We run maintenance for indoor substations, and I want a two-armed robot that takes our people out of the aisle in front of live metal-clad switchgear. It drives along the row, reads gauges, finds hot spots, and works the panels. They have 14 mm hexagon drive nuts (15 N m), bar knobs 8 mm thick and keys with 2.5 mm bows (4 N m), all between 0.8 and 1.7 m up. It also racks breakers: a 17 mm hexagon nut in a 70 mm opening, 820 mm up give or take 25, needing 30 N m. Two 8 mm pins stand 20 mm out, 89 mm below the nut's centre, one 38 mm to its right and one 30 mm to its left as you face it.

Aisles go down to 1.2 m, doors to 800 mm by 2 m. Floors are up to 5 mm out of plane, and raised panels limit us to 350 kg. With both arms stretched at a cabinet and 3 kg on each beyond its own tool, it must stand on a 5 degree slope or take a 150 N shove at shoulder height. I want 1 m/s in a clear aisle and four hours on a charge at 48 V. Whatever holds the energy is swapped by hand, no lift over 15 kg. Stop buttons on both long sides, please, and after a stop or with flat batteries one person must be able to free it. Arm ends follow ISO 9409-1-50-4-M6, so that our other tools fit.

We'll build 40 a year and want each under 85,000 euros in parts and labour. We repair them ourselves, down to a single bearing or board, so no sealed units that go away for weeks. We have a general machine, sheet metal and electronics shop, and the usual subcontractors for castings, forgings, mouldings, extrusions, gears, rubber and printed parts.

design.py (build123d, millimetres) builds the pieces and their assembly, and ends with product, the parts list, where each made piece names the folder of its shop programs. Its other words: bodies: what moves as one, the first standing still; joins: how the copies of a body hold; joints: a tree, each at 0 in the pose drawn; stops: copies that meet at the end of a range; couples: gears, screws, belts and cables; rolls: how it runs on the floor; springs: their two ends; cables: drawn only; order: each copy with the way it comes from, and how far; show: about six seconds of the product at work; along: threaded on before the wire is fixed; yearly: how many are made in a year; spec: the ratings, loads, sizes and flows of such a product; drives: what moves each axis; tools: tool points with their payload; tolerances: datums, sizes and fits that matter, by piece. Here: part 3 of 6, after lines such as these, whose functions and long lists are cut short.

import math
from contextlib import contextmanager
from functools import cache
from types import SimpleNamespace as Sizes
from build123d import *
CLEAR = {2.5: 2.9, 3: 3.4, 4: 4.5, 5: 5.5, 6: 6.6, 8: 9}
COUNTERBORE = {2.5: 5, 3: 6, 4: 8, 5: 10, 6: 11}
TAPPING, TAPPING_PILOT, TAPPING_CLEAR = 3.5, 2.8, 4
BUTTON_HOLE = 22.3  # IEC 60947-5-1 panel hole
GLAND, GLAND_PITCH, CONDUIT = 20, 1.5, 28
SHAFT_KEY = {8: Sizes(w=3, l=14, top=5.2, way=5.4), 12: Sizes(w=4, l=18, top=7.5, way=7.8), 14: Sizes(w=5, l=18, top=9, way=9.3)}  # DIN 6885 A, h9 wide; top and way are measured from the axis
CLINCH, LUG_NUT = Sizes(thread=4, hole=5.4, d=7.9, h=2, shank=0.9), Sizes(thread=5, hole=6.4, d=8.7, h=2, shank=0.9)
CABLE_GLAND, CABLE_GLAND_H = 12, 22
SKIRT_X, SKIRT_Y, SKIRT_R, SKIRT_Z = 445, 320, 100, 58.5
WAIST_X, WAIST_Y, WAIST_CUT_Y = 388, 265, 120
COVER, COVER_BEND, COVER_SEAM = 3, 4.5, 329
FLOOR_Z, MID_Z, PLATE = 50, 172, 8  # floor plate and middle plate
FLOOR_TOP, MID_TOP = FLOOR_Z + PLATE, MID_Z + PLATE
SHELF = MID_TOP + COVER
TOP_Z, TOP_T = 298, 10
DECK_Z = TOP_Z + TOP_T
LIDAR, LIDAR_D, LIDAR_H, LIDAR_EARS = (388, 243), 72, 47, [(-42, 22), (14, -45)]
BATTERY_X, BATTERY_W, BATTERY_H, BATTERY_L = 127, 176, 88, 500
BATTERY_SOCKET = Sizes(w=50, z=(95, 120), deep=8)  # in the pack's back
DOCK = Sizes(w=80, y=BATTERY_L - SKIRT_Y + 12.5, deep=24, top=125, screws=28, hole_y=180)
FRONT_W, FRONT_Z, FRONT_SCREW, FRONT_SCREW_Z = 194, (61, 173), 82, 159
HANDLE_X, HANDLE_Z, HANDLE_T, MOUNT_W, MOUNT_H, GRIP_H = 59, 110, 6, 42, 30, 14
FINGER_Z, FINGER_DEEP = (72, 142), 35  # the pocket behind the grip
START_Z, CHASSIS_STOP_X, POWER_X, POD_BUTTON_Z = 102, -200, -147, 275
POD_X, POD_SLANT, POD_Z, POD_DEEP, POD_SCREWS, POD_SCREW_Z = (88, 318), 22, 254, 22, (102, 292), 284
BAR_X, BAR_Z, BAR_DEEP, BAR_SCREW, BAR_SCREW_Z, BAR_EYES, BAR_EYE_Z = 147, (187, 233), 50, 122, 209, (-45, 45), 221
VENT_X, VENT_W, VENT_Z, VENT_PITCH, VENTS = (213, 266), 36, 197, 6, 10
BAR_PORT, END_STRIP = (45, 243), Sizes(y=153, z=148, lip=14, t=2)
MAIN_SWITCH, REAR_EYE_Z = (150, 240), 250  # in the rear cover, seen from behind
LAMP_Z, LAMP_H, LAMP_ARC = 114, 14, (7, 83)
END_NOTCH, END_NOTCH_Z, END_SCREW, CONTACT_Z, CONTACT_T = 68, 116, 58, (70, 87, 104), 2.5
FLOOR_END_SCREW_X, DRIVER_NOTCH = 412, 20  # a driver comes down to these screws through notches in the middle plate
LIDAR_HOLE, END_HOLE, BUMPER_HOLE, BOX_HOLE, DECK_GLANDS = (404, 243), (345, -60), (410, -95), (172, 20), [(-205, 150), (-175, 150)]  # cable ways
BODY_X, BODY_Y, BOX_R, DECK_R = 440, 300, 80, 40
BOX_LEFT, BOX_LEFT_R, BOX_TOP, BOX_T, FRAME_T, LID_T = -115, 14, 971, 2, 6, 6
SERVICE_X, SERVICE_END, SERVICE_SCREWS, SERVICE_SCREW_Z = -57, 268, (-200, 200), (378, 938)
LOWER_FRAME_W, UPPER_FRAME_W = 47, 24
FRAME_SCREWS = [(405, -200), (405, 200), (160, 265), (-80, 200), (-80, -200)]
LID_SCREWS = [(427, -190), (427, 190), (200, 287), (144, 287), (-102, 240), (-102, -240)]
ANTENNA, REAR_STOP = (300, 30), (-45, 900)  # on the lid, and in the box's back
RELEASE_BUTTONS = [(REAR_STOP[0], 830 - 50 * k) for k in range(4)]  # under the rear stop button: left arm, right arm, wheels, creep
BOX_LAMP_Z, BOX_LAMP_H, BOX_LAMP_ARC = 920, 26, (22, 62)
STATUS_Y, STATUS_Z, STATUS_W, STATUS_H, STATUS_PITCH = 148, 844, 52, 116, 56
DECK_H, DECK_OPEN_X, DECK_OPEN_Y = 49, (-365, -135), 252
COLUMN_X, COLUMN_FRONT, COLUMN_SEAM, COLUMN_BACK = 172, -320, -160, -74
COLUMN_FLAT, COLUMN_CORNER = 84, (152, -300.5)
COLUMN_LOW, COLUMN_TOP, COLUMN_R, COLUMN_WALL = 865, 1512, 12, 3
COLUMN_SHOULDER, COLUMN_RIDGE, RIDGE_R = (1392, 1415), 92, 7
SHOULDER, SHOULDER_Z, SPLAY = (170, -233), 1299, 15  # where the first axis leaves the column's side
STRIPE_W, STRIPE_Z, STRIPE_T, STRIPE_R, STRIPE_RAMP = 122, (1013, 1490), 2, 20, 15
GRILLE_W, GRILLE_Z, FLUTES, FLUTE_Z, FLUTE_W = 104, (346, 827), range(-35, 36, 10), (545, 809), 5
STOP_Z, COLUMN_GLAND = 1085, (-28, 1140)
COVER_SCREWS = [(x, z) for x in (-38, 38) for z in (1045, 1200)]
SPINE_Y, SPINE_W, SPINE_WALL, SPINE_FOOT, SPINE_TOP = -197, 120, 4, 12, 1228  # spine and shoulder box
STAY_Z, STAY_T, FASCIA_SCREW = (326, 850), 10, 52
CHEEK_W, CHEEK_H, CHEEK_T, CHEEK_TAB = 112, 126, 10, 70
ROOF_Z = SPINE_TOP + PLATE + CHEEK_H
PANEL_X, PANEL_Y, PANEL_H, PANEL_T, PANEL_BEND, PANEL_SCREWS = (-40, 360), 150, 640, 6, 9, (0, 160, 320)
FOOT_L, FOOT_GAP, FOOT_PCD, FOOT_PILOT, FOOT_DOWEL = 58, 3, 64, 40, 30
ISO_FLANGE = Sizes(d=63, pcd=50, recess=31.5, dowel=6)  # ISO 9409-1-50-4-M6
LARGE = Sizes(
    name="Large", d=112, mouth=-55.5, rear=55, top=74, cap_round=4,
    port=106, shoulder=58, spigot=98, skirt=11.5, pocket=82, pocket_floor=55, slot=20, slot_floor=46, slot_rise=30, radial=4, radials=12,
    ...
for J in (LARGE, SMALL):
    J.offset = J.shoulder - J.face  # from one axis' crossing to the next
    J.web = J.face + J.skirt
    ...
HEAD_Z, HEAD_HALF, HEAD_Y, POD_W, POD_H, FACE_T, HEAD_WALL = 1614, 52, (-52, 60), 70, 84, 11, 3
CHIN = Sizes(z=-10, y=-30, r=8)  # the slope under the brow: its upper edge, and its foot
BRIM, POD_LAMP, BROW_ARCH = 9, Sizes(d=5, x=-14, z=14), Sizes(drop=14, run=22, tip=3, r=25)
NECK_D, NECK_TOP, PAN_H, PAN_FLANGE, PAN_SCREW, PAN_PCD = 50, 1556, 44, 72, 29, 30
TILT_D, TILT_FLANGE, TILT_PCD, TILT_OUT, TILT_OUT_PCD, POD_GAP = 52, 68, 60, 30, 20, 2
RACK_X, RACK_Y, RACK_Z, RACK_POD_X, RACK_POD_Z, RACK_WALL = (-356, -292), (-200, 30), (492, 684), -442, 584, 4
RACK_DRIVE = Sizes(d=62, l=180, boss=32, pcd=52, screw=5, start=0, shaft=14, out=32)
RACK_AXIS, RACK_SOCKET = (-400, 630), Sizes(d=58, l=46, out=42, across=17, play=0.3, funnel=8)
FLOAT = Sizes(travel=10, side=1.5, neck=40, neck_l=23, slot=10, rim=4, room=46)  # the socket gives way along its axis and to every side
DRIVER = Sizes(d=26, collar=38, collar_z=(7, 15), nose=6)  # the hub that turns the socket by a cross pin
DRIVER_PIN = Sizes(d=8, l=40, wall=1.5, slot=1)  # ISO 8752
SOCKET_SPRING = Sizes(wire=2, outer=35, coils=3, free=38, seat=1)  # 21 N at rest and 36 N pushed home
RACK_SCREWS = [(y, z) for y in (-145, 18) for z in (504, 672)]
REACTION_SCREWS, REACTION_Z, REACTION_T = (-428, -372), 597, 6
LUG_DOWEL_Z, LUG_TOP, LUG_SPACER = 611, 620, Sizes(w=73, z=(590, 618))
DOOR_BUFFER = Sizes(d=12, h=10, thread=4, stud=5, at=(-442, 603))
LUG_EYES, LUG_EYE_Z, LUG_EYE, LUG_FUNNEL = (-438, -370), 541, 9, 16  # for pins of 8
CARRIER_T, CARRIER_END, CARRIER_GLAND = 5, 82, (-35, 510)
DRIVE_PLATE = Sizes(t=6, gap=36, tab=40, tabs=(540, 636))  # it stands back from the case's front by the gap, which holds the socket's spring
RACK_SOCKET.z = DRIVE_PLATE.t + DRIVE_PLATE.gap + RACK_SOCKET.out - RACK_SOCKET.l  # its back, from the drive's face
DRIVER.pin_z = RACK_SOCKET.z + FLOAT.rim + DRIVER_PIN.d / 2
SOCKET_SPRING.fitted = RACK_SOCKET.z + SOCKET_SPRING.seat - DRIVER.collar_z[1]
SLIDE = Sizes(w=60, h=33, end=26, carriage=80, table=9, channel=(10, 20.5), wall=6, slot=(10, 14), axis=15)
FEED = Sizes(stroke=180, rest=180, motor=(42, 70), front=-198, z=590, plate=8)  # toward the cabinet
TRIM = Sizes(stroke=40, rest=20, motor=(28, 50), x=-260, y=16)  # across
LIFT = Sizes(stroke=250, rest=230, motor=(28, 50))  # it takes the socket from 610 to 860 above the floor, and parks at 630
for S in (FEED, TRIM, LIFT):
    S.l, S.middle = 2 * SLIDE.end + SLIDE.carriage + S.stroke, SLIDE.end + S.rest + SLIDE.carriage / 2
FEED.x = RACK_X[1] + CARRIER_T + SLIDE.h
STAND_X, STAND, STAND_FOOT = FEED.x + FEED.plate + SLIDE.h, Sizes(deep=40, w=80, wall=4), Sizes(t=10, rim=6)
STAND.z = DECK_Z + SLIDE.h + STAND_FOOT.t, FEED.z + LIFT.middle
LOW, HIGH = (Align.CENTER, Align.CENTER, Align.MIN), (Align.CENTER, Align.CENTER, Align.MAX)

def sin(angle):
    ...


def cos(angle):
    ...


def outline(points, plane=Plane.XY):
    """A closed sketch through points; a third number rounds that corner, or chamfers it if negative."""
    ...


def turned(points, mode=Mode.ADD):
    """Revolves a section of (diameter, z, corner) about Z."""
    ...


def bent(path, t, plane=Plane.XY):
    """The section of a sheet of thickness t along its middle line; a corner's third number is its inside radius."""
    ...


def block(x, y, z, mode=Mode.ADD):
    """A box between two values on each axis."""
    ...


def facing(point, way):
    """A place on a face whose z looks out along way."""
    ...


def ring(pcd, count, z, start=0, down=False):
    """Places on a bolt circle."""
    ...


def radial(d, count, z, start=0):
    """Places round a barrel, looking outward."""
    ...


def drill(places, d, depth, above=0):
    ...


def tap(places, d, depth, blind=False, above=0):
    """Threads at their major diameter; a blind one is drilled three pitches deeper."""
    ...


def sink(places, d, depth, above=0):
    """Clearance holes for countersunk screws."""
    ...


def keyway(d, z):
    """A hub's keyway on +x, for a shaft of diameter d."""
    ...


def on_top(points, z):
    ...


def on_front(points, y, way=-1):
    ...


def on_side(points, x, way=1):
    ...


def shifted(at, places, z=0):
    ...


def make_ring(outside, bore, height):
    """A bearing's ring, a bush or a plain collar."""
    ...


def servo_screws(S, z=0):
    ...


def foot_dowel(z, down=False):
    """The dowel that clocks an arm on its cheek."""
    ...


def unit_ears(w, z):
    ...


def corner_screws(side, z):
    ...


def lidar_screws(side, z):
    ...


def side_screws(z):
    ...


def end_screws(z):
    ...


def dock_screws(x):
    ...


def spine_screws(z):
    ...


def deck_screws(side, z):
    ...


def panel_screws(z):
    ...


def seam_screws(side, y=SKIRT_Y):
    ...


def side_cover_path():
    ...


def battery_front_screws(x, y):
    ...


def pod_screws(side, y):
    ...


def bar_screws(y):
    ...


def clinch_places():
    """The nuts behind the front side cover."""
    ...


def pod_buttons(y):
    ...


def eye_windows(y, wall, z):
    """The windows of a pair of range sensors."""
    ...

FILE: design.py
def make_side_cover(front):
    with BuildPart() as cover:
        extrude(bent(side_cover_path(), COVER, Plane.YZ), COVER_SEAM - 0.5, both=True)
        drill(side_screws(SHELF), CLEAR[4], COVER)
        with BuildSketch(Plane.XZ.offset(WAIST_Y)):
            with Locations(*[(x, VENT_Z + k * VENT_PITCH) for x in VENT_X for k in range(VENTS)]):
                SlotOverall(VENT_W, 3)
        extrude(amount=-COVER, mode=Mode.SUBTRACT)
        if front:
            for side in (-1, 1):
                x = side * BATTERY_X
                block((x - BATTERY_W / 2 - 2, x + BATTERY_W / 2 + 2), (-SKIRT_Y, COVER - SKIRT_Y), (SKIRT_Z, FLOOR_TOP + BATTERY_H + 2), Mode.SUBTRACT)
                tap(pod_screws(side, -WAIST_Y), 3, COVER)
            drill(clinch_places(), CLINCH.hole, COVER)
            drill(on_front([(0, START_Z)], -SKIRT_Y), BUTTON_HOLE, COVER)
            drill(pod_buttons(-WAIST_Y), 27, COVER)
            drill(on_front([(0, BAR_EYE_Z)], -WAIST_Y), 16, COVER)
        else:
            drill(on_front([MAIN_SWITCH], -WAIST_Y), BUTTON_HOLE, COVER)
            eye_windows(-WAIST_Y, COVER, REAR_EYE_Z)
    return cover.part


LAMP_SPAN = {"Skirt": LAMP_ARC[1] - LAMP_ARC[0], "Box": BOX_LAMP_ARC[1] - BOX_LAMP_ARC[0]}


def arc_band(radii, arc, h):
    """A strip round the z axis, with its middle on +x."""
    plane = Plane.XZ.rotated((0, 0, -arc / 2))
    revolve(outline([(radii[0], -h / 2), (radii[1], -h / 2), (radii[1], h / 2), (radii[0], h / 2)], plane), Axis.Z, arc)


def lamp_window(at, r, arc, h, mode, play=0):
    with Locations(at * Pos(r * 0.85, 0)):
        Box(r / 2, 2 * (r * sin(arc / 2) - play), h - 2 * play, mode=mode)


def skirt_lamp_place(side):
    return Pos(SKIRT_X - SKIRT_R, side * (SKIRT_Y - SKIRT_R), LAMP_Z) * Rot(0, 0, side * sum(LAMP_ARC) / 2)


def make_corner_cover(side):
    """Its waist is cut back for a lidar; side -1 is the mirror of side 1."""
    start, gap = COVER_SEAM + 0.5, 0.15

    def waist(inset):
        x, y = WAIST_X - inset, WAIST_Y - inset
        turn = [(x, WAIST_CUT_Y - inset / 5, 25 - inset), (start + 4 - inset * 0.7, y), (start - 9, y)]
        return [(p[0], side * p[1], *p[2:]) for p in [(start - 9, -9), (x, -9), *turn]]

    def skirt(inset):
        with BuildPart() as solid:
            with BuildSketch(Plane.XY.offset(SKIRT_Z)):
                RectangleRounded(2 * (SKIRT_X - inset), 2 * (SKIRT_Y - inset), SKIRT_R - inset)
            extrude(amount=SHELF - SKIRT_Z - inset)
            fillet(solid.edges().group_by(Axis.Z)[-1], COVER_BEND + COVER - inset)
        return solid.part

    with BuildPart() as cover:
        add(skirt(0))
        extrude(outline(waist(0), Plane.XY.offset(SHELF)), TOP_Z - 0.5 - SHELF)
        add(skirt(COVER), mode=Mode.SUBTRACT)
        extrude(outline(waist(COVER), Plane.XY.offset(MID_TOP - 1)), TOP_Z, mode=Mode.SUBTRACT)
        block((start, SKIRT_X + 1), (side * gap, side * (SKIRT_Y + 1)), (0, TOP_Z), Mode.INTERSECT)
        block((SKIRT_X - 5, SKIRT_X), (0, side * END_NOTCH), (SKIRT_Z, END_NOTCH_Z), Mode.SUBTRACT)
        lamp_window(skirt_lamp_place(side), SKIRT_R - COVER, LAMP_SPAN["Skirt"], LAMP_H, Mode.SUBTRACT)
        drill(corner_screws(side, SHELF) + lidar_screws(side, SHELF), CLEAR[4], COVER)
        sink(seam_screws(side), 3, COVER)
        drill([Pos(LIDAR_HOLE[0], side * LIDAR_HOLE[1], SHELF)], 12, COVER)
    return cover.part


def make_lamp_lens(r, arc, h, wall):
    """A diffuser that fills its window, with a flange behind the wall."""
    with BuildPart() as lens:
        arc_band((r - wall - 0.1, r), arc + 6, h)
        lamp_window(Pos(), r - wall, arc, h, Mode.INTERSECT, 0.35)
        arc_band((r - wall - 2.1, r - wall - 0.1), arc + 8, h + 8)
    return lens.part


def make_lamp_strip(r, arc):
    with BuildPart() as strip:
        arc_band((r - 3, r), arc - 2, 10)
    return strip.part


def make_end_strip():
    """The rubbing strip that wraps the skirt's upper edge at each end."""
    S = END_STRIP
    x, z = SKIRT_X + S.t / 2, SHELF + S.t / 2
    with BuildPart() as strip:
        extrude(bent([(x, S.z), (x, z, COVER_BEND + COVER), (x - S.lip, z)], S.t, Plane.XZ), S.y, both=True)
        extrude(outline([(-S.y, S.z, 5), (S.y, S.z, 14), (S.y, z + S.t), (-S.y, z + S.t)], Plane.YZ), 2 * SKIRT_X, mode=Mode.INTERSECT)
    return strip.part


def make_end_surround():
    with BuildPart() as surround:
        extrude(outline([(-166, SKIRT_Z), (-END_NOTCH, SKIRT_Z), (-END_NOTCH, END_NOTCH_Z), (END_NOTCH, END_NOTCH_Z), (END_NOTCH, SKIRT_Z), (166, SKIRT_Z), (124, 126, 18), (-124, 126, 18)],
                        Plane.YZ.offset(SKIRT_X)), 2)
    return surround.part


def contact_screws(x, heights=(0,)):
    return on_side([(y, z) for z in heights for y in (-45, 0, 45)], x)


def make_end_unit(contacts):
    """The charging contact block, or the obstacle sensor at the other end."""
    y = END_NOTCH - 1
    with BuildPart() as unit:
        block((SKIRT_X - 18, SKIRT_X + 1), (-y, y), (FLOOR_TOP, END_NOTCH_Z - 1))
        block((FLOOR_END_SCREW_X - 9, SKIRT_X - 18), (-y, y), (FLOOR_TOP, FLOOR_TOP + 5))
        drill(end_screws(FLOOR_TOP + 5), CLEAR[5], 5)
        if contacts:
            tap(contact_screws(SKIRT_X + 1, CONTACT_Z), 3, 7)
        else:
            drill([facing((SKIRT_X + 1, y, 88), (1, 0, 0)) for y in (-40, 0, 40)], 20, 2)
    return unit.part


def make_contact_bar():
    with BuildPart() as bar:
        with BuildSketch(Plane.YZ):
            RectangleRounded(120, 11, 2)
        extrude(amount=CONTACT_T)
        sink(contact_screws(CONTACT_T), 3, CONTACT_T)
    return bar.part


def make_lidar():
    with BuildPart() as lidar:
        turned([(0, 0), (LIDAR_D, 0), (LIDAR_D, 10, -2), (LIDAR_D - 8, 10), (LIDAR_D - 14, 33), (0, 33)])
        for x, y in LIDAR_EARS:
            with BuildSketch():
                with Locations((x * 0.75, y * 0.75)):
                    SlotCenterToCenter(math.hypot(x, y) / 2, 11, rotation=math.degrees(math.atan2(y, x)))
            extrude(amount=3)
        drill(on_top(LIDAR_EARS, 3), CLEAR[4], 3)
    return lidar.part


def make_lidar_hood():
    with BuildPart() as hood:
        turned([(0, 33), (LIDAR_D - 6, 33), (LIDAR_D - 6, LIDAR_H, 6), (0, LIDAR_H)])
    return hood.part


def handle_screws(y):
    return on_front([(-HANDLE_X, HANDLE_Z), (HANDLE_X, HANDLE_Z)], y)


def finger_room(y):
    half, (low, high) = HANDLE_X - MOUNT_W / 2, FINGER_Z
    extrude(outline([(-half, low, 5), (half, low, 5), (half, high, 5), (-half, high, 5)], Plane.XZ.offset(-y)), -FINGER_DEEP, mode=Mode.SUBTRACT)


def make_battery():
    with BuildPart() as pack:
        block((-BATTERY_W / 2, BATTERY_W / 2), (-SKIRT_Y, BATTERY_L - SKIRT_Y), (FLOOR_TOP, FLOOR_TOP + BATTERY_H))
        fillet(pack.edges().filter_by(Axis.Y), 4)
        tap(handle_screws(-SKIRT_Y), 5, 12)
        finger_room(-SKIRT_Y)
        block((-BATTERY_SOCKET.w / 2, BATTERY_SOCKET.w / 2), (BATTERY_L - SKIRT_Y - BATTERY_SOCKET.deep, BATTERY_L), BATTERY_SOCKET.z, Mode.SUBTRACT)
    return pack.part


def make_battery_dock():
    """The plug that a pack slides on to."""
    face, (low, high), half = DOCK.y - DOCK.deep / 2, BATTERY_SOCKET.z, BATTERY_SOCKET.w / 2 - 0.3
    with BuildPart() as dock:
        block((-half, half), (face - BATTERY_SOCKET.deep, face), (low + 0.3, high - 0.3))
        chamfer(dock.edges().group_by(Axis.Y)[0], 3)
        block((-DOCK.w / 2, DOCK.w / 2), (face, face + DOCK.deep), (FLOOR_TOP, DOCK.top))
        tap(shifted(Pos(0, 0, PLATE), dock_screws(0)), 5, 12)
    return dock.part


def make_battery_front():
    with BuildPart() as front:
        with BuildSketch(Plane.XZ.offset(SKIRT_Y)):
            with Locations((0, sum(FRONT_Z) / 2)):
                RectangleRounded(FRONT_W, FRONT_Z[1] - FRONT_Z[0], 3)
            with Locations((50, FRONT_SCREW_Z)):
                RectangleRounded(18, 14, 2, mode=Mode.SUBTRACT)
            with Locations((-14, FRONT_SCREW_Z)):
                Circle(3, mode=Mode.SUBTRACT)
        extrude(amount=COVER)
        drill(battery_front_screws(0, -SKIRT_Y - COVER), CLEAR[4], COVER)
        drill(handle_screws(-SKIRT_Y - COVER), CLEAR[5], COVER)
        finger_room(-SKIRT_Y - COVER)
    return front.part


def make_handle_mount():
    with BuildPart() as mount:
        Box(MOUNT_W, MOUNT_H, HANDLE_T, align=LOW)
        fillet(mount.edges().filter_by(Axis.Z), 4)
        sink([Pos(0, 0, HANDLE_T)], 5, HANDLE_T)
    return mount.part


def make_handle_grip():
    with BuildPart() as grip:
        Box(2 * HANDLE_X - MOUNT_W, GRIP_H, HANDLE_T, align=LOW)
        fillet(grip.edges().filter_by(Axis.X), 2.5)
    return grip.part


def make_control_pod(side):
    """The black console under the top plate: with the chassis' buttons on the left, blank on the right."""
    def face(inset, y):
        return outline([(side * (POD_X[0] + inset), POD_Z + inset), (side * (POD_X[1] - POD_SLANT - inset), POD_Z + inset, 4), (side * (POD_X[1] - 1.6 * inset), TOP_Z - 0.5 - inset),
                        (side * (POD_X[0] + inset), TOP_Z - 0.5 - inset)], Plane.XZ.offset(y))

    y = -WAIST_Y - POD_DEEP
    with BuildPart() as pod:
        extrude(face(0, WAIST_Y), POD_DEEP)
        extrude(face(2.5, WAIST_Y), POD_DEEP - 3, mode=Mode.SUBTRACT)
        with Locations(*pod_screws(side, y)):
            Cylinder(5, POD_DEEP, align=HIGH)
        drill(pod_screws(side, y), CLEAR[3], POD_DEEP)
        if side < 0:
            drill(pod_buttons(y), BUTTON_HOLE, 3)
    return pod.part


def make_sensor_bar():
    y = -WAIST_Y - BAR_DEEP
    with BuildPart() as bar:
        for inset, mode in ((0, Mode.ADD), (2.5, Mode.SUBTRACT)):
            extrude(outline([(inset - BAR_X, BAR_Z[0] + inset, 12 - inset), (BAR_X - inset, BAR_Z[0] + inset, 12 - inset), (BAR_X - inset, BAR_Z[1] - inset, 12 - inset), (inset - BAR_X, BAR_Z[1] - inset, 12 - inset)],
                            Plane.XZ.offset(WAIST_Y)), BAR_DEEP - inset, mode=mode)
            extrude(outline([(-WAIST_Y, BAR_Z[1] - 5), (y + 6 + inset, BAR_Z[1] - 5), (y + 20 + inset, TOP_Z - 0.5 - inset), (-WAIST_Y, TOP_Z - 0.5 - inset)], Plane.YZ), POD_X[0] - 1 - inset, both=True, mode=mode)
        with Locations(*bar_screws(y)):
            Cylinder(7, BAR_DEEP, align=HIGH)
        drill(bar_screws(y), CLEAR[4], BAR_DEEP)
        drill(bar_screws(y), COUNTERBORE[4] + 1, 5)
        eye_windows(y, 2.5, BAR_EYE_Z)
        drill(on_front([BAR_PORT], y), 5, BAR_DEEP / 2)
    return bar.part


def make_range_sensor():
    with BuildPart() as sensor:
        Box(16, 10, 2.5, align=LOW)
        Box(24, 12, 8, align=HIGH)
    return sensor.part


# ---------------------------------------------------------------- box and deck
def box_path():
    x, y, left = BODY_X - BOX_T / 2, BODY_Y - BOX_T / 2, BOX_LEFT + BOX_T / 2
    return [(COLUMN_X + COLUMN_CORNER[0] + 2, -y), (x, -y, BOX_R - BOX_T), (x, y, BOX_R - BOX_T), (left, y, BOX_LEFT_R - BOX_T), (left, SERVICE_END + 1)]


def status_buttons(x):
    return [facing((x, STATUS_Y, STATUS_Z + dz), (1, 0, 0)) for dz in (STATUS_PITCH / 2, -STATUS_PITCH / 2)]


BOX_LAMP_PLACE = Pos(BODY_X - BOX_R, BOX_R - BODY_Y, BOX_LAMP_Z) * Rot(0, 0, -sum(BOX_LAMP_ARC) / 2)

def make_box_shell():
    with BuildPart() as window:
        arc_band((BOX_R - 4, BOX_R + 1), LAMP_SPAN["Box"], BOX_LAMP_H)
    with BuildPart() as shell:
        extrude(bent(box_path(), BOX_T, Plane.XY.offset(DECK_Z)), BOX_TOP - DECK_Z)
        add(window.part.moved(BOX_LAMP_PLACE), mode=Mode.SUBTRACT)
        drill(status_buttons(BODY_X) + on_front([REAR_STOP, *RELEASE_BUTTONS], BODY_Y, 1), BUTTON_HOLE, BOX_T)
        with BuildSketch(Plane.XZ.offset(-BODY_Y)):  # vents in the back
            with Locations((160, 420), (160, 860)), GridLocations(70, 12, 4, 5):
                SlotOverall(56, 5)
        extrude(amount=BOX_T, mode=Mode.SUBTRACT)
    return shell.part


def make_box_pillar():
    right, step = COLUMN_X - COLUMN_CORNER[0] - 2, DECK_Z + DECK_H
    with BuildPart() as pillar:
        extrude(outline([(BOX_LEFT, DECK_Z), (right, DECK_Z), (right, BOX_TOP), (SERVICE_X + 0.5, BOX_TOP), (SERVICE_X + 0.5, step), (BOX_LEFT, step)], Plane.XZ.offset(BODY_Y - BOX_T)), BOX_T)
    return pillar.part


def service_path():
    y, left = BODY_Y - BOX_T / 2, BOX_LEFT + BOX_T / 2
    return [(SERVICE_X - 0.5, -y), (left, -y, BOX_LEFT_R - BOX_T), (left, SERVICE_END)]


def service_screws(x):
    return [facing((x, y, z), (-1, 0, 0)) for y in SERVICE_SCREWS for z in SERVICE_SCREW_Z]


def make_service_cover():
    low = DECK_Z + DECK_H + 1
    with BuildPart() as cover:
        extrude(bent(service_path(), BOX_T, Plane.XY.offset(low)), BOX_TOP - low)
        drill(service_screws(BOX_LEFT), CLEAR[4], BOX_T)
    return cover.part


def make_service_rail():
    """An upright strip inside the box's left side that the service cover is screwed to."""
    with BuildPart() as rail:
        block((BOX_LEFT + BOX_T, BOX_LEFT + BOX_T + FRAME_T), (-15, 15), (DECK_Z + FRAME_T, BOX_TOP - FRAME_T))
        tap([facing((BOX_LEFT + BOX_T, 0, z), (-1, 0, 0)) for z in SERVICE_SCREW_Z], 4, FRAME_T)
    return rail.part


def make_box_frame(upper):
    """The frames that the box's sheets are welded to, open toward the column."""
    w = UPPER_FRAME_W if upper else LOWER_FRAME_W
    x, y, left, r = BODY_X - BOX_T, BODY_Y - BOX_T, BOX_LEFT + BOX_T, BOX_LEFT_R - BOX_T
    xi, yi, li, ends = BODY_X - w, BODY_Y - w, BOX_LEFT + w, (COLUMN_X - 170, COLUMN_X + 170)
    z = BOX_TOP - FRAME_T if upper else DECK_Z
    with BuildPart() as frame:
        extrude(outline([(ends[1], -y), (x, -y, BOX_R - BOX_T), (x, y, BOX_R - BOX_T), (left, y, r), (left, -y, r), (ends[0], -y), (ends[0], -yi), (li, -yi, 8), (li, yi, 8), (xi, yi, BOX_R - w),
                         (xi, -yi, BOX_R - w), (ends[1], -yi)], Plane.XY.offset(z)), FRAME_T)
        if upper:
            tap(on_top(LID_SCREWS, BOX_TOP), 4, FRAME_T)
        else:
            drill(on_top(FRAME_SCREWS, z + FRAME_T), CLEAR[5], FRAME_T)
    return frame.part


def column_half(y):
    """Half the column's width at y, on its splayed side."""
    return SHOULDER[0] + (y - SHOULDER[1]) * sin(SPLAY) / cos(SPLAY)


REAR_LEAN = 30


def box_lid_screws(side):
    return on_top([(x, y) for x, y in LID_SCREWS if side * (x - COLUMN_X) > 0], BOX_TOP + LID_T)


def make_box_lid(side):
    """Each half slides out sideways from round the column, under the arms."""
    gap, wide, seam = 2, column_half(COLUMN_SEAM), 0.25
    back = wide - (COLUMN_BACK - COLUMN_SEAM) * sin(REAR_LEAN) / cos(REAR_LEAN)
    notch = [(column_half(-BODY_Y) + gap, -BODY_Y), (wide + gap, COLUMN_SEAM, 3), (back + gap, COLUMN_BACK + gap, 10), (seam, COLUMN_BACK + gap), (seam, BODY_Y)]
    x, r = (BODY_X, BOX_R) if side > 0 else (BOX_LEFT, BOX_LEFT_R)
    with BuildPart() as lid:
        extrude(outline([(x, -BODY_Y, r), *[(COLUMN_X + side * p[0], *p[1:]) for p in notch], (x, BODY_Y, r)], Plane.XY.offset(BOX_TOP)), LID_T)
        sink(box_lid_screws(side), 4, LID_T)
        if side > 0:
            drill([Pos(*ANTENNA, BOX_TOP + LID_T)], GLAND + 0.5, LID_T)
    return lid.part


def make_status_window():
    with BuildPart() as window:
        with BuildSketch(Plane.YZ.offset(BODY_X)):
            with Locations((STATUS_Y, STATUS_Z)):
                SlotOverall(STATUS_H, STATUS_W, rotation=90)
        extrude(amount=2)
        drill(status_buttons(BODY_X + 2), BUTTON_HOLE, 2)
    return window.part


def make_deck_half(side):
    top, end = DECK_Z + DECK_H, BOX_LEFT - 0.5

    def rim(inset):
        return outline([(inset - BODY_X, -side * 9), (inset - BODY_X, side * (BODY_Y - inset), DECK_R - inset), (end - inset, side * (BODY_Y - inset)), (end - inset, -side * 9)], Plane.XY.offset(DECK_Z))

    def well(inset):
        return outline([(DECK_OPEN_X[0] - inset, -side * 9), (DECK_OPEN_X[0] - inset, side * (DECK_OPEN_Y + inset), 8 + inset), (DECK_OPEN_X[1] + inset, side * (DECK_OPEN_Y + inset), 8 + inset),
                        (DECK_OPEN_X[1] + inset, -side * 9)], Plane.XY.offset(top))

    with BuildPart() as deck:
        extrude(rim(0), DECK_H)
        fillet([e for e in deck.edges().group_by(Axis.Z)[-1] if e.center().X < end - 1 and side * e.center().Y > 0], 4)
        extrude(rim(COVER), DECK_H - COVER, mode=Mode.SUBTRACT)
        extrude(well(COVER), -14)
        extrude(well(0), -14, mode=Mode.SUBTRACT)
        with Locations(*deck_screws(side, DECK_Z)):
            Cylinder(7.5, DECK_H - 1, align=LOW)
        drill(deck_screws(side, top), 9, DECK_H - 5)
        drill(deck_screws(side, top), CLEAR[4], DECK_H)
        block((-BODY_X, 0), (side * 0.15, side * BODY_Y), (DECK_Z, top), Mode.INTERSECT)
    return deck.part


PANEL_UNITS = {  # size, place (x, z) on the equipment panel
    "Arm controller": ((156, 128, 47), [(60, 800), (260, 800)]),
    "Computer": ((220, 150, 75), [(95, 620)]),
    "Ethernet switch": ((70, 100, 32), [(292, 620)]),
    "Safety controller": ((105, 100, 60), [(30, 450)]),
    "Converter": ((96, 130, 45), [(160, 450)]),
    "Radio": ((70, 90, 28), [(292, 450)]),
    "Fuse block": ((105, 30, 36), [(40, 926)]),
    "Release unit": ((150, 40, 70), [(230, 924)]),
}


def panel_path():
    return [(PANEL_Y + 60, DECK_Z + PANEL_T / 2), (PANEL_Y + PANEL_T / 2, DECK_Z + PANEL_T / 2, PANEL_BEND), (PANEL_Y + PANEL_T / 2, DECK_Z + PANEL_H)]


def on_panel(x, z):
    return Pos(x, PANEL_Y, z) * Rot(90, 0, 0)


def make_equipment_panel():
    with BuildPart() as panel:
        extrude(bent(panel_path(), PANEL_T, Plane.YZ.offset(PANEL_X[0])), PANEL_X[1] - PANEL_X[0])
        drill(panel_screws(DECK_Z + PANEL_T), CLEAR[5], PANEL_T)
        for (w, _, _), points in PANEL_UNITS.values():
            tap([on_panel(*p) * ear for p in points for ear in unit_ears(w, 0)], 4, PANEL_T)
    return panel.part


# ---------------------------------------------------------------- racking unit over the deck
RACK_FACE = Pos(RACK_AXIS[0], RACK_Y[0], RACK_AXIS[1]) * Rot(90, 0, 0)
RACK_MOTOR = RACK_FACE * Pos(0, 0, -DRIVE_PLATE.gap - DRIVE_PLATE.t)
FEED_PLACE = Plane((FEED.x, FEED.front, FEED.z), x_dir=(0, 1, 0), z_dir=(-1, 0, 0)).location  # a slide's x runs along its bed toward its motor, its z toward its carriage
LIFT_PLACE = Plane((STAND_X, TRIM.y, STAND.z[1]), x_dir=(0, 0, -1), z_dir=(-1, 0, 0)).location
CROSS_PLACE = Pos(TRIM.x - TRIM.middle, TRIM.y, DECK_Z)


def reaction_screws(y):
    return on_front([(x, REACTION_Z) for x in REACTION_SCREWS], y)


def lug_dowels(y, way=-1):
    return on_front([(x, LUG_DOWEL_Z) for x in REACTION_SCREWS], y, way)


def bed_screws(z):
    return [Pos(x, y, z) * Rot(180, 0, 0) for x in (25, FEED.l / 2, FEED.l - 25) for y in (-20, 20)]


def trim_screws(z, S=TRIM):
    return on_top([(x, y) for x in (SLIDE.end / 2, S.l - SLIDE.end / 2) for y in (-20, 20)], z)


def carriage_screws(S, over=0):
    return on_top([(S.middle + x, y) for x in (-25, 25) for y in (-20, 20)], SLIDE.h + over)


def rack_section(inset, y):
    return outline([(RACK_X[1], RACK_Z[0] + inset), (RACK_X[1], RACK_Z[1] - inset), (RACK_POD_X + inset, RACK_Z[1] - inset, 42 - inset), (RACK_POD_X + inset, RACK_POD_Z + inset, 5 - inset),
                    (RACK_X[0] + inset, RACK_POD_Z + inset, 1 + inset), (RACK_X[0] + inset, RACK_Z[0] + inset, 5 - inset)], Plane.XZ.offset(-y))


def make_racking_case():
    """A cover only: the drive and the lug are screwed to the drive plate inside it."""
    with BuildPart() as case:
        extrude(rack_section(0, RACK_Y[1]), RACK_Y[1] - RACK_Y[0])
        extrude(rack_section(RACK_WALL, RACK_Y[1] - RACK_WALL), RACK_Y[1] - RACK_Y[0] - 2 * RACK_WALL, mode=Mode.SUBTRACT)
        with Locations(*on_side(RACK_SCREWS, RACK_X[1])):
            Box(17, 17, 20, align=HIGH)
        drill(on_side(RACK_SCREWS, RACK_X[1]), TAPPING_PILOT, 14)
        x, half, (low, high) = RACK_AXIS[0], LUG_SPACER.w / 2 + 0.5, LUG_SPACER.z
        block((x - half, x + half), (RACK_Y[0], RACK_Y[0] + RACK_WALL), (low - 0.5, high + 0.5), Mode.SUBTRACT)
        drill([RACK_FACE], FLOAT.room, RACK_WALL)
        drill(shifted(RACK_MOTOR, driver_screw(2 * (x - RACK_POD_X))), 6, 2 * RACK_WALL)  # a key reaches the driver's set screw through this
    return case.part


def drive_plate_tabs(x, play=0, mode=Mode.ADD):
    y, half = RACK_Y[0] + DRIVE_PLATE.gap, DRIVE_PLATE.tab / 2 + play
    for z in DRIVE_PLATE.tabs:
        block(x, (y - play, y + DRIVE_PLATE.t + play), (z - half, z + half), mode)


def make_racking_carrier():
    """A web on the feed's carriage, which closes the case's open side."""
    web, (low, high) = RACK_X[1] + CARRIER_T, RACK_Z
    with BuildPart() as carrier:
        block((RACK_X[1], web), (RACK_Y[0] + 2, CARRIER_END), (low + 3, high - 3))
        drive_plate_tabs((RACK_X[1], web), 0.1, Mode.SUBTRACT)
        sink(shifted(FEED_PLACE, carriage_screws(FEED, CARRIER_T)), 5, CARRIER_T)
        tap(on_side([CARRIER_GLAND], web), CABLE_GLAND, CARRIER_T)
        drill(on_side(RACK_SCREWS, web), TAPPING_CLEAR, CARRIER_T)
    return carrier.part


def make_drive_plate():
    """It is welded to the carrier, reaches into the case, and carries drive and lug."""
    t, y, inset = DRIVE_PLATE.t, RACK_Y[0] + DRIVE_PLATE.gap, RACK_WALL + 1.5
    low, high, left, x = RACK_Z[0] + inset, RACK_Z[1] - inset, RACK_POD_X + inset, RACK_X[0] + inset
    with BuildPart() as plate:
        extrude(outline([(RACK_X[1], low), (RACK_X[1], high), (left, high, 42 - inset), (left, RACK_POD_Z + inset, 3), (x, RACK_POD_Z + inset, 1 + inset), (x + 30, low)], Plane.XZ.offset(-y - t)), t)
        drive_plate_tabs((RACK_X[1], RACK_X[1] + CARRIER_T - 1))
        drill([RACK_MOTOR * Pos(0, 0, t)], RACK_DRIVE.boss + 0.4, t)
        sink(shifted(RACK_MOTOR, servo_screws(RACK_DRIVE, t)), RACK_DRIVE.screw, t)
        drill(reaction_screws(y), LUG_NUT.hole, t)
        drill(lug_dowels(y), ISO_FLANGE.dowel, t)
    return plate.part


def make_racking_drive():
    D = RACK_DRIVE
    with BuildPart() as drive:
        turned([(0, -D.l), (D.d - 5, -D.l, -2), (D.d - 5, -86), (D.d, -86), (D.d, 0), (D.boss, 0), (D.boss, 3), (D.shaft + 0.1, 3), (D.shaft + 0.1, -12), (0, -12)])
        tap(servo_screws(D), D.screw, 10)
    return drive.part


def slide_runner(x, play=0):
    """The runner inside a slide and its two webs, between two places along it; with play, the room for them."""
    mode, half = Mode.SUBTRACT if play else Mode.ADD, SLIDE.w / 2 - SLIDE.wall + play
    block(x, (-half, half), (SLIDE.channel[0] - play, SLIDE.channel[1] + play), mode)
    for side in (-1, 1):
        block(x, (side * (SLIDE.slot[0] - play), side * (SLIDE.slot[1] + play)), (SLIDE.channel[1], SLIDE.h - SLIDE.table), mode)


def make_slide_bed(S):
    """Screw, rails and end stops lie under its cover, whose slots are too narrow for a finger."""
    top, (d, length) = SLIDE.h - SLIDE.table - 0.5, S.motor
    with BuildPart() as bed:
        block((0, S.l), (-SLIDE.w / 2, SLIDE.w / 2), (0, top))
        slide_runner((SLIDE.end, S.l - SLIDE.end), 0.05)
        with Locations(facing((S.l, 0, SLIDE.axis), (1, 0, 0))):
            Cylinder(d / 2, length, align=LOW)
        if S is FEED:
            tap(bed_screws(0), 5, 9)
        else:
            drill(trim_screws(top, S), COUNTERBORE[5], top - SLIDE.channel[0])
            drill(trim_screws(top, S), CLEAR[5], top)
    return bed.part


def make_slide_carriage(S):
    x = S.middle - SLIDE.carriage / 2, S.middle + SLIDE.carriage / 2
    with BuildPart() as carriage:
        block(x, (-SLIDE.w / 2, SLIDE.w / 2), (SLIDE.h - SLIDE.table, SLIDE.h))
        slide_runner(x)
        tap(carriage_screws(S), 5, SLIDE.table)
    return carriage.part


def make_stand_foot():
    """It rides on the cross slide's carriage, and the stand is welded to it."""
    half, t = STAND.w / 2 + STAND_FOOT.rim, STAND_FOOT.t
    with BuildPart() as foot:
        block((TRIM.x - SLIDE.carriage / 2, STAND_X + STAND.deep + STAND_FOOT.rim), (TRIM.y - half, TRIM.y + half), (STAND.z[0] - t, STAND.z[0]))
        fillet(foot.edges().filter_by(Axis.Z), 6)
        drill(shifted(CROSS_PLACE, carriage_screws(TRIM, t)), CLEAR[5], t)
    return foot.part


def make_racking_stand():
    """An upright tube, which carries the lifting slide."""
    S = STAND
    with BuildPart() as stand:
        with BuildSketch(Plane.XY.offset(S.z[0])):
            with Locations((STAND_X + S.deep / 2, TRIM.y)):
                RectangleRounded(S.deep, S.w, 2 * S.wall)
                RectangleRounded(S.deep - 2 * S.wall, S.w - 2 * S.wall, S.wall, mode=Mode.SUBTRACT)
        extrude(amount=S.z[1] - S.z[0])
        tap(shifted(LIFT_PLACE, trim_screws(0, LIFT)), 5, S.wall)
    return stand.part


def make_feed_plate():
    """It rides on the lifting slide, and carries the feed."""
    back, top = FEED.front + FEED.l, RACK_Z[1]
    with BuildPart() as plate:
        extrude(outline([(RACK_Y[0], RACK_Z[0], 4), (back, RACK_Z[0], 4), (back, FEED.z + SLIDE.w / 2, 4), (RACK_Y[1], top, 6), (RACK_Y[0], top, 4)], Plane.YZ.offset(FEED.x)), FEED.plate)
        drill(shifted(FEED_PLACE, bed_screws(-FEED.plate)), CLEAR[5], FEED.plate)
        sink(shifted(LIFT_PLACE, carriage_screws(LIFT, FEED.plate)), 5, FEED.plate)
        drill(on_side(RACK_SCREWS, FEED.x + FEED.plate), 8, FEED.plate)  # a driver reaches the case's screws through these
    return plate.part


def lug_eyes():
    return on_front([(x, LUG_EYE_Z) for x in LUG_EYES], RACK_Y[0] - REACTION_T)


def buffer_place():
    return on_front([DOOR_BUFFER.at], RACK_Y[0] - REACTION_T)


def make_reaction_lug():
    """Its two funnelled eyes go over the pins beside a cabinet's racking nut."""
    left, right, face = RACK_POD_X - 8, RACK_X[0] - 2, Plane.XZ.offset(-RACK_Y[0])
    with BuildPart() as lug:
        extrude(outline([(left, 530, 6), (right, 530, 4), (right, LUG_TOP, 4), (left + 10, LUG_TOP, 4), (left, REACTION_Z + 8, 4), (left + 10, 560, 4)], face), REACTION_T)
        extrude(outline([(left + 22, 566, 3), (right - 16, 566, 3), (right - 22, 583, 3), (left + 18, 583, 3)], face), REACTION_T, mode=Mode.SUBTRACT)
        drill([RACK_FACE], FLOAT.room, 0, above=REACTION_T)
        drill(lug_dowels(RACK_Y[0] - REACTION_T), ISO_FLANGE.dowel, REACTION_T)
        drill(reaction_screws(RACK_Y[0] - REACTION_T), CLEAR[5], REACTION_T)
        tap(buffer_place(), DOOR_BUFFER.thread, REACTION_T)
        with Locations(*lug_eyes()):
            CounterSinkHole(LUG_EYE / 2, LUG_FUNNEL / 2, REACTION_T, 90)
    return lug.part


def make_lug_spacer():
    """A solid block between drive plate and lug. Two dowels on each side carry the torque, 840 N each at the clutch's limit; the screws only clamp."""
    x, half, front, back = RACK_AXIS[0], LUG_SPACER.w / 2, RACK_Y[0], RACK_Y[0] + DRIVE_PLATE.gap
    with BuildPart() as spacer:
        block((x - half, x + half), (front, back), LUG_SPACER.z)
        drill([RACK_FACE], FLOAT.room, DRIVE_PLATE.gap)
        drill(reaction_screws(front), CLEAR[5], DRIVE_PLATE.gap)
        drill(lug_dowels(front), ISO_FLANGE.dowel, DRIVE_PLATE.gap)
    return spacer.part


def make_door_buffer():
    """It keeps the lug off the cabinet's paint."""
    B = DOOR_BUFFER
    with BuildPart() as buffer:
        turned([(0, -B.stud), (B.thread, -B.stud, -0.4), (B.thread, 0), (B.d, 0), (B.d, B.h, 2), (0, B.h)])
    return buffer.part


def driver_screw(d):
    return radial(d, 1, sum(DRIVER.collar_z) / 2, 180)


def driver_section():
    (low, high), bore, spigot, end = DRIVER.collar_z, RACK_DRIVE.shaft + 0.02, SOCKET_SPRING.outer - 2 * SOCKET_SPRING.wire - 1, DRIVER.pin_z + DRIVER.nose
    return [(0, RACK_DRIVE.out), (bore, RACK_DRIVE.out), (bore, low, -0.4), (DRIVER.collar, low, -0.5), (DRIVER.collar, high, -0.3), (spigot, high), (spigot, high + 3, -0.5), (DRIVER.d, high + 3),
            (DRIVER.d, end, -1), (0, end)]


def make_socket_driver():
    """It is keyed on the racking drive's shaft; its collar seats the socket's spring."""
    shaft, seat = RACK_DRIVE.shaft, RACK_DRIVE.out
    with BuildPart() as driver:
        turned(driver_section())
        keyway(shaft, (0, seat - 3))
        drill(radial(DRIVER.d, 1, seat - 3), SHAFT_KEY[shaft].w + 0.5, 8)  # the slotting tool runs out here
        tap(driver_screw(DRIVER.collar), 5, DRIVER.collar / 2 - 4)
        drill(radial(DRIVER.d, 1, DRIVER.pin_z, 90), DRIVER_PIN.d, DRIVER.d)
    return driver.part


def racking_socket_section():
    S, seat, bore = RACK_SOCKET, SOCKET_SPRING.outer + 0.6, DRIVER.d + 2 * FLOAT.side
    pilot, floor = S.across + S.play - 0.05, DRIVER.pin_z + DRIVER.nose + FLOAT.travel + 1 - S.z
    return [(seat, 0), (FLOAT.neck, 0, -0.5), (FLOAT.neck, FLOAT.neck_l), (S.d, FLOAT.neck_l, -1), (S.d, S.l, -1.5), (pilot + 2 * S.funnel, S.l), (pilot, S.l - S.funnel), (pilot, floor), (bore, floor),
            (bore, SOCKET_SPRING.seat, -0.5), (seat, SOCKET_SPRING.seat)]


def slot_ends():
    """The centres of the two ends of the socket's slots."""
    return FLOAT.rim + FLOAT.slot / 2, FLOAT.rim + DRIVER_PIN.d + FLOAT.travel - FLOAT.slot / 2


def make_racking_socket():
    """Its funnel finds the nut. If it lands on the nut's corners it gives way, and its spring pushes it on as soon as the drive has turned it into line."""
    S, (first, last) = RACK_SOCKET, slot_ends()
    with BuildPart() as socket:
        turned(racking_socket_section())
        with BuildSketch(Plane.XY.offset(S.l)):
            RegularPolygon((S.across + S.play) / 2, 6, major_radius=False)
        extrude(amount=FLOAT.neck_l - S.l, mode=Mode.SUBTRACT)
        with BuildSketch(Plane.XZ):
            with Locations((0, (first + last) / 2)):
                SlotCenterToCenter(last - first, FLOAT.slot, rotation=90)
        extrude(amount=FLOAT.neck, both=True, mode=Mode.SUBTRACT)
    return socket.part


def make_socket_spring():
    S = SOCKET_SPRING
    return make_ring(S.outer, S.outer - 2 * S.wire, S.fitted)


# ---------------------------------------------------------------- column: x is measured from its middle
def shoulder_place(side):
    """Where the first axis leaves the column, z along it."""
    return Pos(side * SHOULDER[0], SHOULDER[1], SHOULDER_Z) * Rot(0, 0, -side * SPLAY) * Rot(0, side * 90, 0)


def column_gland(side):
    along, z = COLUMN_GLAND
    return facing((side * (SHOULDER[0] + along * sin(SPLAY)), SHOULDER[1] + along * cos(SPLAY), z), (side * cos(SPLAY), -sin(SPLAY), 0))


def column_faces(front):
    """The facets of a column cover's right half, as a point and an outward normal."""
    wide, top = column_half(COLUMN_SEAM), COLUMN_TOP + (COLUMN_SEAM - COLUMN_FRONT) * sin(2)
    a, b, c = Vector(*COLUMN_CORNER, COLUMN_SHOULDER[0]), Vector(wide, COLUMN_SEAM, COLUMN_SHOULDER[1]), Vector(COLUMN_RIDGE, COLUMN_FRONT, COLUMN_TOP)
    slope = (b - a).cross(c - a).normalized()
    if front:
        facet = Vector(COLUMN_CORNER[1] - COLUMN_FRONT, COLUMN_FLAT - COLUMN_CORNER[0], 0)
        return [((0, COLUMN_FRONT, 0), (0, -1, 0)), ((COLUMN_FLAT, COLUMN_FRONT, 0), facet), (b, (cos(SPLAY), -sin(SPLAY), 0)), (b, slope), ((0, COLUMN_SEAM, top), (0, -sin(2), cos(2)))]
    lean = lambda x, z: Vector(x, 0, z).normalized() * cos(REAR_LEAN) + Vector(0, sin(REAR_LEAN), 0)
    return [((0, COLUMN_BACK, 0), (0, 1, 0)), (b, lean(1, 0)), (b, lean(slope.X, slope.Z)), ((0, COLUMN_SEAM, top), lean(0, 1))]


def stripe_path(out):
    """The corner in the line of the black stripe up the front and over the top, out from the cover's face."""
    z = STRIPE_Z[1] + out * (1 - sin(STRIPE_RAMP)) / cos(STRIPE_RAMP)
    return COLUMN_FRONT - out, z


@cache
def column_body(front, inset, low=COLUMN_LOW - 40, past=40):
    """A cover's solid form, inset from its outside: facets with rounded edges, and in front the valley between the two ridges."""
    with BuildPart() as body:
        block((-300, 300), (COLUMN_FRONT - 50, COLUMN_SEAM + past) if front else (COLUMN_SEAM - past, 0), (low, 1700))
        for point, normal in column_faces(front):
            point, normal = Vector(point), Vector(normal).normalized()
            for side in {1, -1 if normal.X else 1}:
                way = Vector(side * normal.X, normal.Y, normal.Z)
                split(bisect_by=Plane(origin=Vector(side * point.X, point.Y, point.Z) - way * COLUMN_R, z_dir=way), keep=Keep.BOTTOM)
        offset(amount=COLUMN_R - inset, kind=Kind.ARC)
        if front:
            y, z = stripe_path(-inset)
            valley = [(y - 0.01, 1440), (y - 0.01, z, STRIPE_R - inset), (y + 150, z + 150 * sin(STRIPE_RAMP) / cos(STRIPE_RAMP)), (y + 150, 1600), (y - 30, 1600), (y - 30, 1440)]
            extrude(outline(valley, Plane.YZ), STRIPE_W / 2 + 1 + RIDGE_R, both=True, mode=Mode.SUBTRACT)
            if inset < RIDGE_R:  # the rounded flank of each ridge
                flank = column_body(True, RIDGE_R).faces().filter_by(Plane.YZ).sort_by(Axis.X)[-1]
                with BuildPart(mode=Mode.PRIVATE) as ridge:
                    extrude(flank, RIDGE_R, dir=(1, 0, 0))
                    offset(amount=RIDGE_R - inset - 0.02, kind=Kind.ARC)
                add([ridge.part, ridge.part.mirror(Plane.YZ)])
    return body.part


def make_column_cover(front):
    with BuildPart() as cover:
        add(column_body(front, 0))
        add(column_body(front, COLUMN_WALL), mode=Mode.SUBTRACT)
        block((-300, 300), (COLUMN_FRONT - 1, COLUMN_SEAM - 0.3) if front else (COLUMN_SEAM + 0.3, 0), (COLUMN_LOW, 1700), Mode.INTERSECT)
        if front:
            sink(on_front(COVER_SCREWS, COLUMN_FRONT), 4, COLUMN_WALL)
            drill(on_front([(0, STOP_Z)], COLUMN_FRONT), BUTTON_HOLE, COLUMN_WALL)
            drill([shoulder_place(side) for side in (-1, 1)], LARGE.port + 4, 8, above=2)
            drill([column_gland(side) for side in (-1, 1)], GLAND + 0.5, 5, above=2)
            drill([Pos(0, SPINE_Y, COLUMN_TOP + 10)], NECK_D + 4, 20)
        else:
            drill(on_front(COVER_SCREWS, COLUMN_BACK, 1), CLEAR[4], COLUMN_WALL)
    return cover.part


def stripe_line():
    y, z = stripe_path(STRIPE_T / 2 + 0.1)
    return [(y, STRIPE_Z[0]), (y, z, STRIPE_R + 0.1), (y + 70 * cos(STRIPE_RAMP), z + 70 * sin(STRIPE_RAMP))]


def make_column_stripe():
    with BuildPart() as stripe:
        extrude(bent(stripe_line(), STRIPE_T, Plane.YZ), STRIPE_W / 2, both=True)
        with BuildSketch(Plane.XZ):
            with Locations((0, STRIPE_Z[0] + 400)):
                SlotOverall(800, STRIPE_W, rotation=90)
        extrude(amount=400, mode=Mode.INTERSECT)
        drill(on_front([(0, STOP_Z)], COLUMN_FRONT), BUTTON_HOLE, 0, above=5)
    return stripe.part


FACET = math.degrees(math.atan2(COLUMN_CORNER[1] - COLUMN_FRONT, COLUMN_CORNER[0] - COLUMN_FLAT))


def on_facet(along, inset):
    """A point on the column's right front facet, along from its crease and inset from its face."""
    along = along or inset * sin(FACET / 2) / cos(FACET / 2)
    return COLUMN_FLAT + along * cos(FACET) - inset * sin(FACET), COLUMN_FRONT + along * sin(FACET) + inset * cos(FACET)


def fascia_path():
    crease, end = on_facet(0, BOX_T / 2), on_facet(68, BOX_T / 2)
    return [(-end[0], end[1]), (-crease[0], crease[1], 3), (*crease, 3), end]


def fascia_screws(inset, *heights):
    x, y = on_facet(FASCIA_SCREW, inset)
    return [facing((side * x, y, z), (side * sin(FACET), -cos(FACET), 0)) for side in (-1, 1) for z in heights]


def make_fascia():
    with BuildPart() as fascia:
        extrude(bent(fascia_path(), BOX_T, Plane.XY.offset(DECK_Z + 0.5)), COLUMN_LOW - DECK_Z - 1)
        drill(fascia_screws(0, *STAY_Z), CLEAR[4], BOX_T)
    return fascia.part


def make_grille():
    with BuildPart() as grille:
        with BuildSketch(Plane.XZ.offset(-COLUMN_FRONT)):
            with Locations((0, sum(GRILLE_Z) / 2)):
                RectangleRounded(GRILLE_W, GRILLE_Z[1] - GRILLE_Z[0], 12)
        extrude(amount=3)
        with BuildSketch(Plane.XZ.offset(3 - COLUMN_FRONT)):  # flutes
            with Locations(*[(x, sum(FLUTE_Z) / 2) for x in FLUTES]):
                SlotCenterToCenter(FLUTE_Z[1] - FLUTE_Z[0], FLUTE_W, rotation=90)
        extrude(amount=-1, mode=Mode.SUBTRACT)
    return grille.part


def make_spine_foot():
    with BuildPart() as foot:
        with BuildSketch(Plane.XY.offset(DECK_Z)):
            with Locations((0, SPINE_Y)):
                RectangleRounded(184, 172, 8)
                Circle(35, mode=Mode.SUBTRACT)
        extrude(amount=SPINE_FOOT)
        drill(shifted(Pos(-COLUMN_X, 0), spine_screws(DECK_Z + SPINE_FOOT)), CLEAR[8], SPINE_FOOT)
    return foot.part


SPINE_PORT_Z, SPINE_PORT_D = 700, 45


def spine_ports(way):
    return on_front([(0, STOP_Z)] + [(0, SPINE_PORT_Z)] * (way > 0), SPINE_Y + way * SPINE_W / 2, way)


def make_spine_tube():
    with BuildPart() as tube:
        with BuildSketch(Plane.XY.offset(DECK_Z + SPINE_FOOT)):
            with Locations((0, SPINE_Y)):
                RectangleRounded(SPINE_W, SPINE_W, 2 * SPINE_WALL)
                RectangleRounded(SPINE_W - 2 * SPINE_WALL, SPINE_W - 2 * SPINE_WALL, SPINE_WALL, mode=Mode.SUBTRACT)
        extrude(amount=SPINE_TOP - DECK_Z - SPINE_FOOT)
        for way in (-1, 1):
            tap(on_front(COVER_SCREWS, SPINE_Y + way * SPINE_W / 2, way), 4, SPINE_WALL)
            drill(spine_ports(way), SPINE_PORT_D, SPINE_WALL)
    return tube.part


def make_fascia_stay():
    crease, end, back = on_facet(0, BOX_T), on_facet(64, BOX_T), SPINE_Y - SPINE_W / 2
    half = [(crease[0], crease[1], 4), end, (end[0] - 4, end[1] + 20), (60, -290), (45, back)]
    with BuildPart() as stay:
        extrude(outline(half + [(-p[0], *p[1:]) for p in half[::-1]]), STAY_T / 2, both=True)
        tap(fascia_screws(BOX_T, 0), 4, 9, blind=True)
    return stay.part


def cheek_place(side):
    return shoulder_place(side) * Pos(0, 0, FOOT_GAP - FOOT_L)


def make_shoulder_plate(roof):
    z = ROOF_Z if roof else SPINE_TOP
    with BuildPart() as plate:
        extrude(outline([(-108, -283, 5), (108, -283, 5), (142, -156, 5), (70, -126, 5), (-70, -126, 5), (-142, -156, 5)], Plane.XY.offset(z)), PLATE)
        drill([Pos(0, SPINE_Y, z + PLATE)], 30 if roof else 70, PLATE)
        with Locations(*[cheek_place(side) * Pos(0, 0, 0.1) for side in (-1, 1)]):  # slots for the cheeks' tabs
            Box(2 * CHEEK_H, CHEEK_TAB + 0.2, CHEEK_T + 0.2, align=HIGH, mode=Mode.SUBTRACT)
        if roof:
            tap(pan_screws(z + PLATE), 4, PLATE)
    return plate.part


def make_cheek():
    with BuildPart() as cheek:
        Box(CHEEK_H, CHEEK_W, CHEEK_T, align=HIGH)
        Box(CHEEK_H + PLATE + 2, CHEEK_TAB, CHEEK_T, align=HIGH)
        drill([Pos()], FOOT_PILOT, CHEEK_T)
        drill(foot_dowel(0), ISO_FLANGE.dowel, CHEEK_T)
        tap(ring(FOOT_PCD, 6, 0), 8, CHEEK_T)
    return cheek.part


# ---------------------------------------------------------------- head: the origin is where its two axes cross
def pan_screws(z):
    return on_top([(x, SPINE_Y + y) for x in (-PAN_SCREW, PAN_SCREW) for y in (-PAN_SCREW, PAN_SCREW)], z)


def make_pan_case():
    with BuildPart() as case:
        with BuildSketch():
            RectangleRounded(PAN_FLANGE, PAN_FLANGE, 6)
        extrude(amount=6)
        Cylinder(31, PAN_H - 2, align=LOW)
        drill([Pos(0, 0, PAN_H)], 44.2, 12.1)
        drill([Pos(0, 0, PAN_H)], 16, PAN_H)
        drill(shifted(Pos(0, -SPINE_Y), pan_screws(6)), CLEAR[4], 6)
    return case.part


def make_pan_output():
    with BuildPart() as output:
        turned([(16, PAN_H - 12), (44, PAN_H - 12), (44, PAN_H, -0.5), (16, PAN_H)])
        tap(ring(PAN_PCD, 4, PAN_H), 3, 8)
    return output.part


NECK_Z = ROOF_Z + PLATE + PAN_H
NECK_SCREW_Z = NECK_TOP - 8


def make_neck():
    with BuildPart() as neck:
        turned([(16, NECK_Z), (44.04, NECK_Z), (44.04, NECK_Z - 1.5, -0.3), (NECK_D, NECK_Z - 1.5, -0.3), (NECK_D, NECK_TOP, -0.8), (40, NECK_TOP, -0.5), (40, NECK_Z + 7), (16, NECK_Z + 7)])
        drill(ring(PAN_PCD, 4, NECK_Z + 7), CLEAR[3], 7)
        tap(radial(NECK_D, 3, NECK_SCREW_Z, 90), 3, 6)
    return neck.part


def tilt_screws(x):
    return shifted(Rot(0, 90, 0), ring(TILT_PCD, 4, x, 45))


def make_head_housing():
    low, collar = NECK_TOP - HEAD_Z, NECK_TOP - HEAD_Z - 16

    def side(inset):
        """The sloping wall keeps its thickness up to a flat sill behind the brow."""
        front, back = HEAD_Y[0], HEAD_Y[1] - inset
        sill = [(front + inset, CHIN.z + inset)] if inset else []
        return outline([(front, 40 - inset), (front, CHIN.z + inset), *sill, (CHIN.y + 0.7 * inset, low + inset, CHIN.r - inset), (back, low + inset, 24 - inset), (back, 40 - inset, 28 - inset)], Plane.YZ)

    with BuildPart() as housing:
        extrude(side(0), HEAD_HALF, both=True)
        extrude(side(HEAD_WALL), HEAD_HALF - 8, both=True, mode=Mode.SUBTRACT)
        block((-HEAD_HALF, HEAD_HALF), (HEAD_Y[0] - BRIM, HEAD_Y[0]), (40 - HEAD_WALL, 40))
        turned([(NECK_D + 0.3, collar, -0.8), (NECK_D + 8, collar), (NECK_D + 8, low + HEAD_WALL / 2), (NECK_D + 0.3, low + HEAD_WALL / 2)])
        drill([Pos(0, 0, low + HEAD_WALL)], 36, HEAD_WALL)
        drill(radial(NECK_D + 8, 3, NECK_SCREW_Z - HEAD_Z, 90), CLEAR[3], 5)
        drill([Rot(0, 90, 0) * Pos(0, 0, HEAD_HALF)], TILT_D + 0.4, 2 * HEAD_HALF)
        drill(tilt_screws(HEAD_HALF), TAPPING_PILOT, 8)
    return housing.part
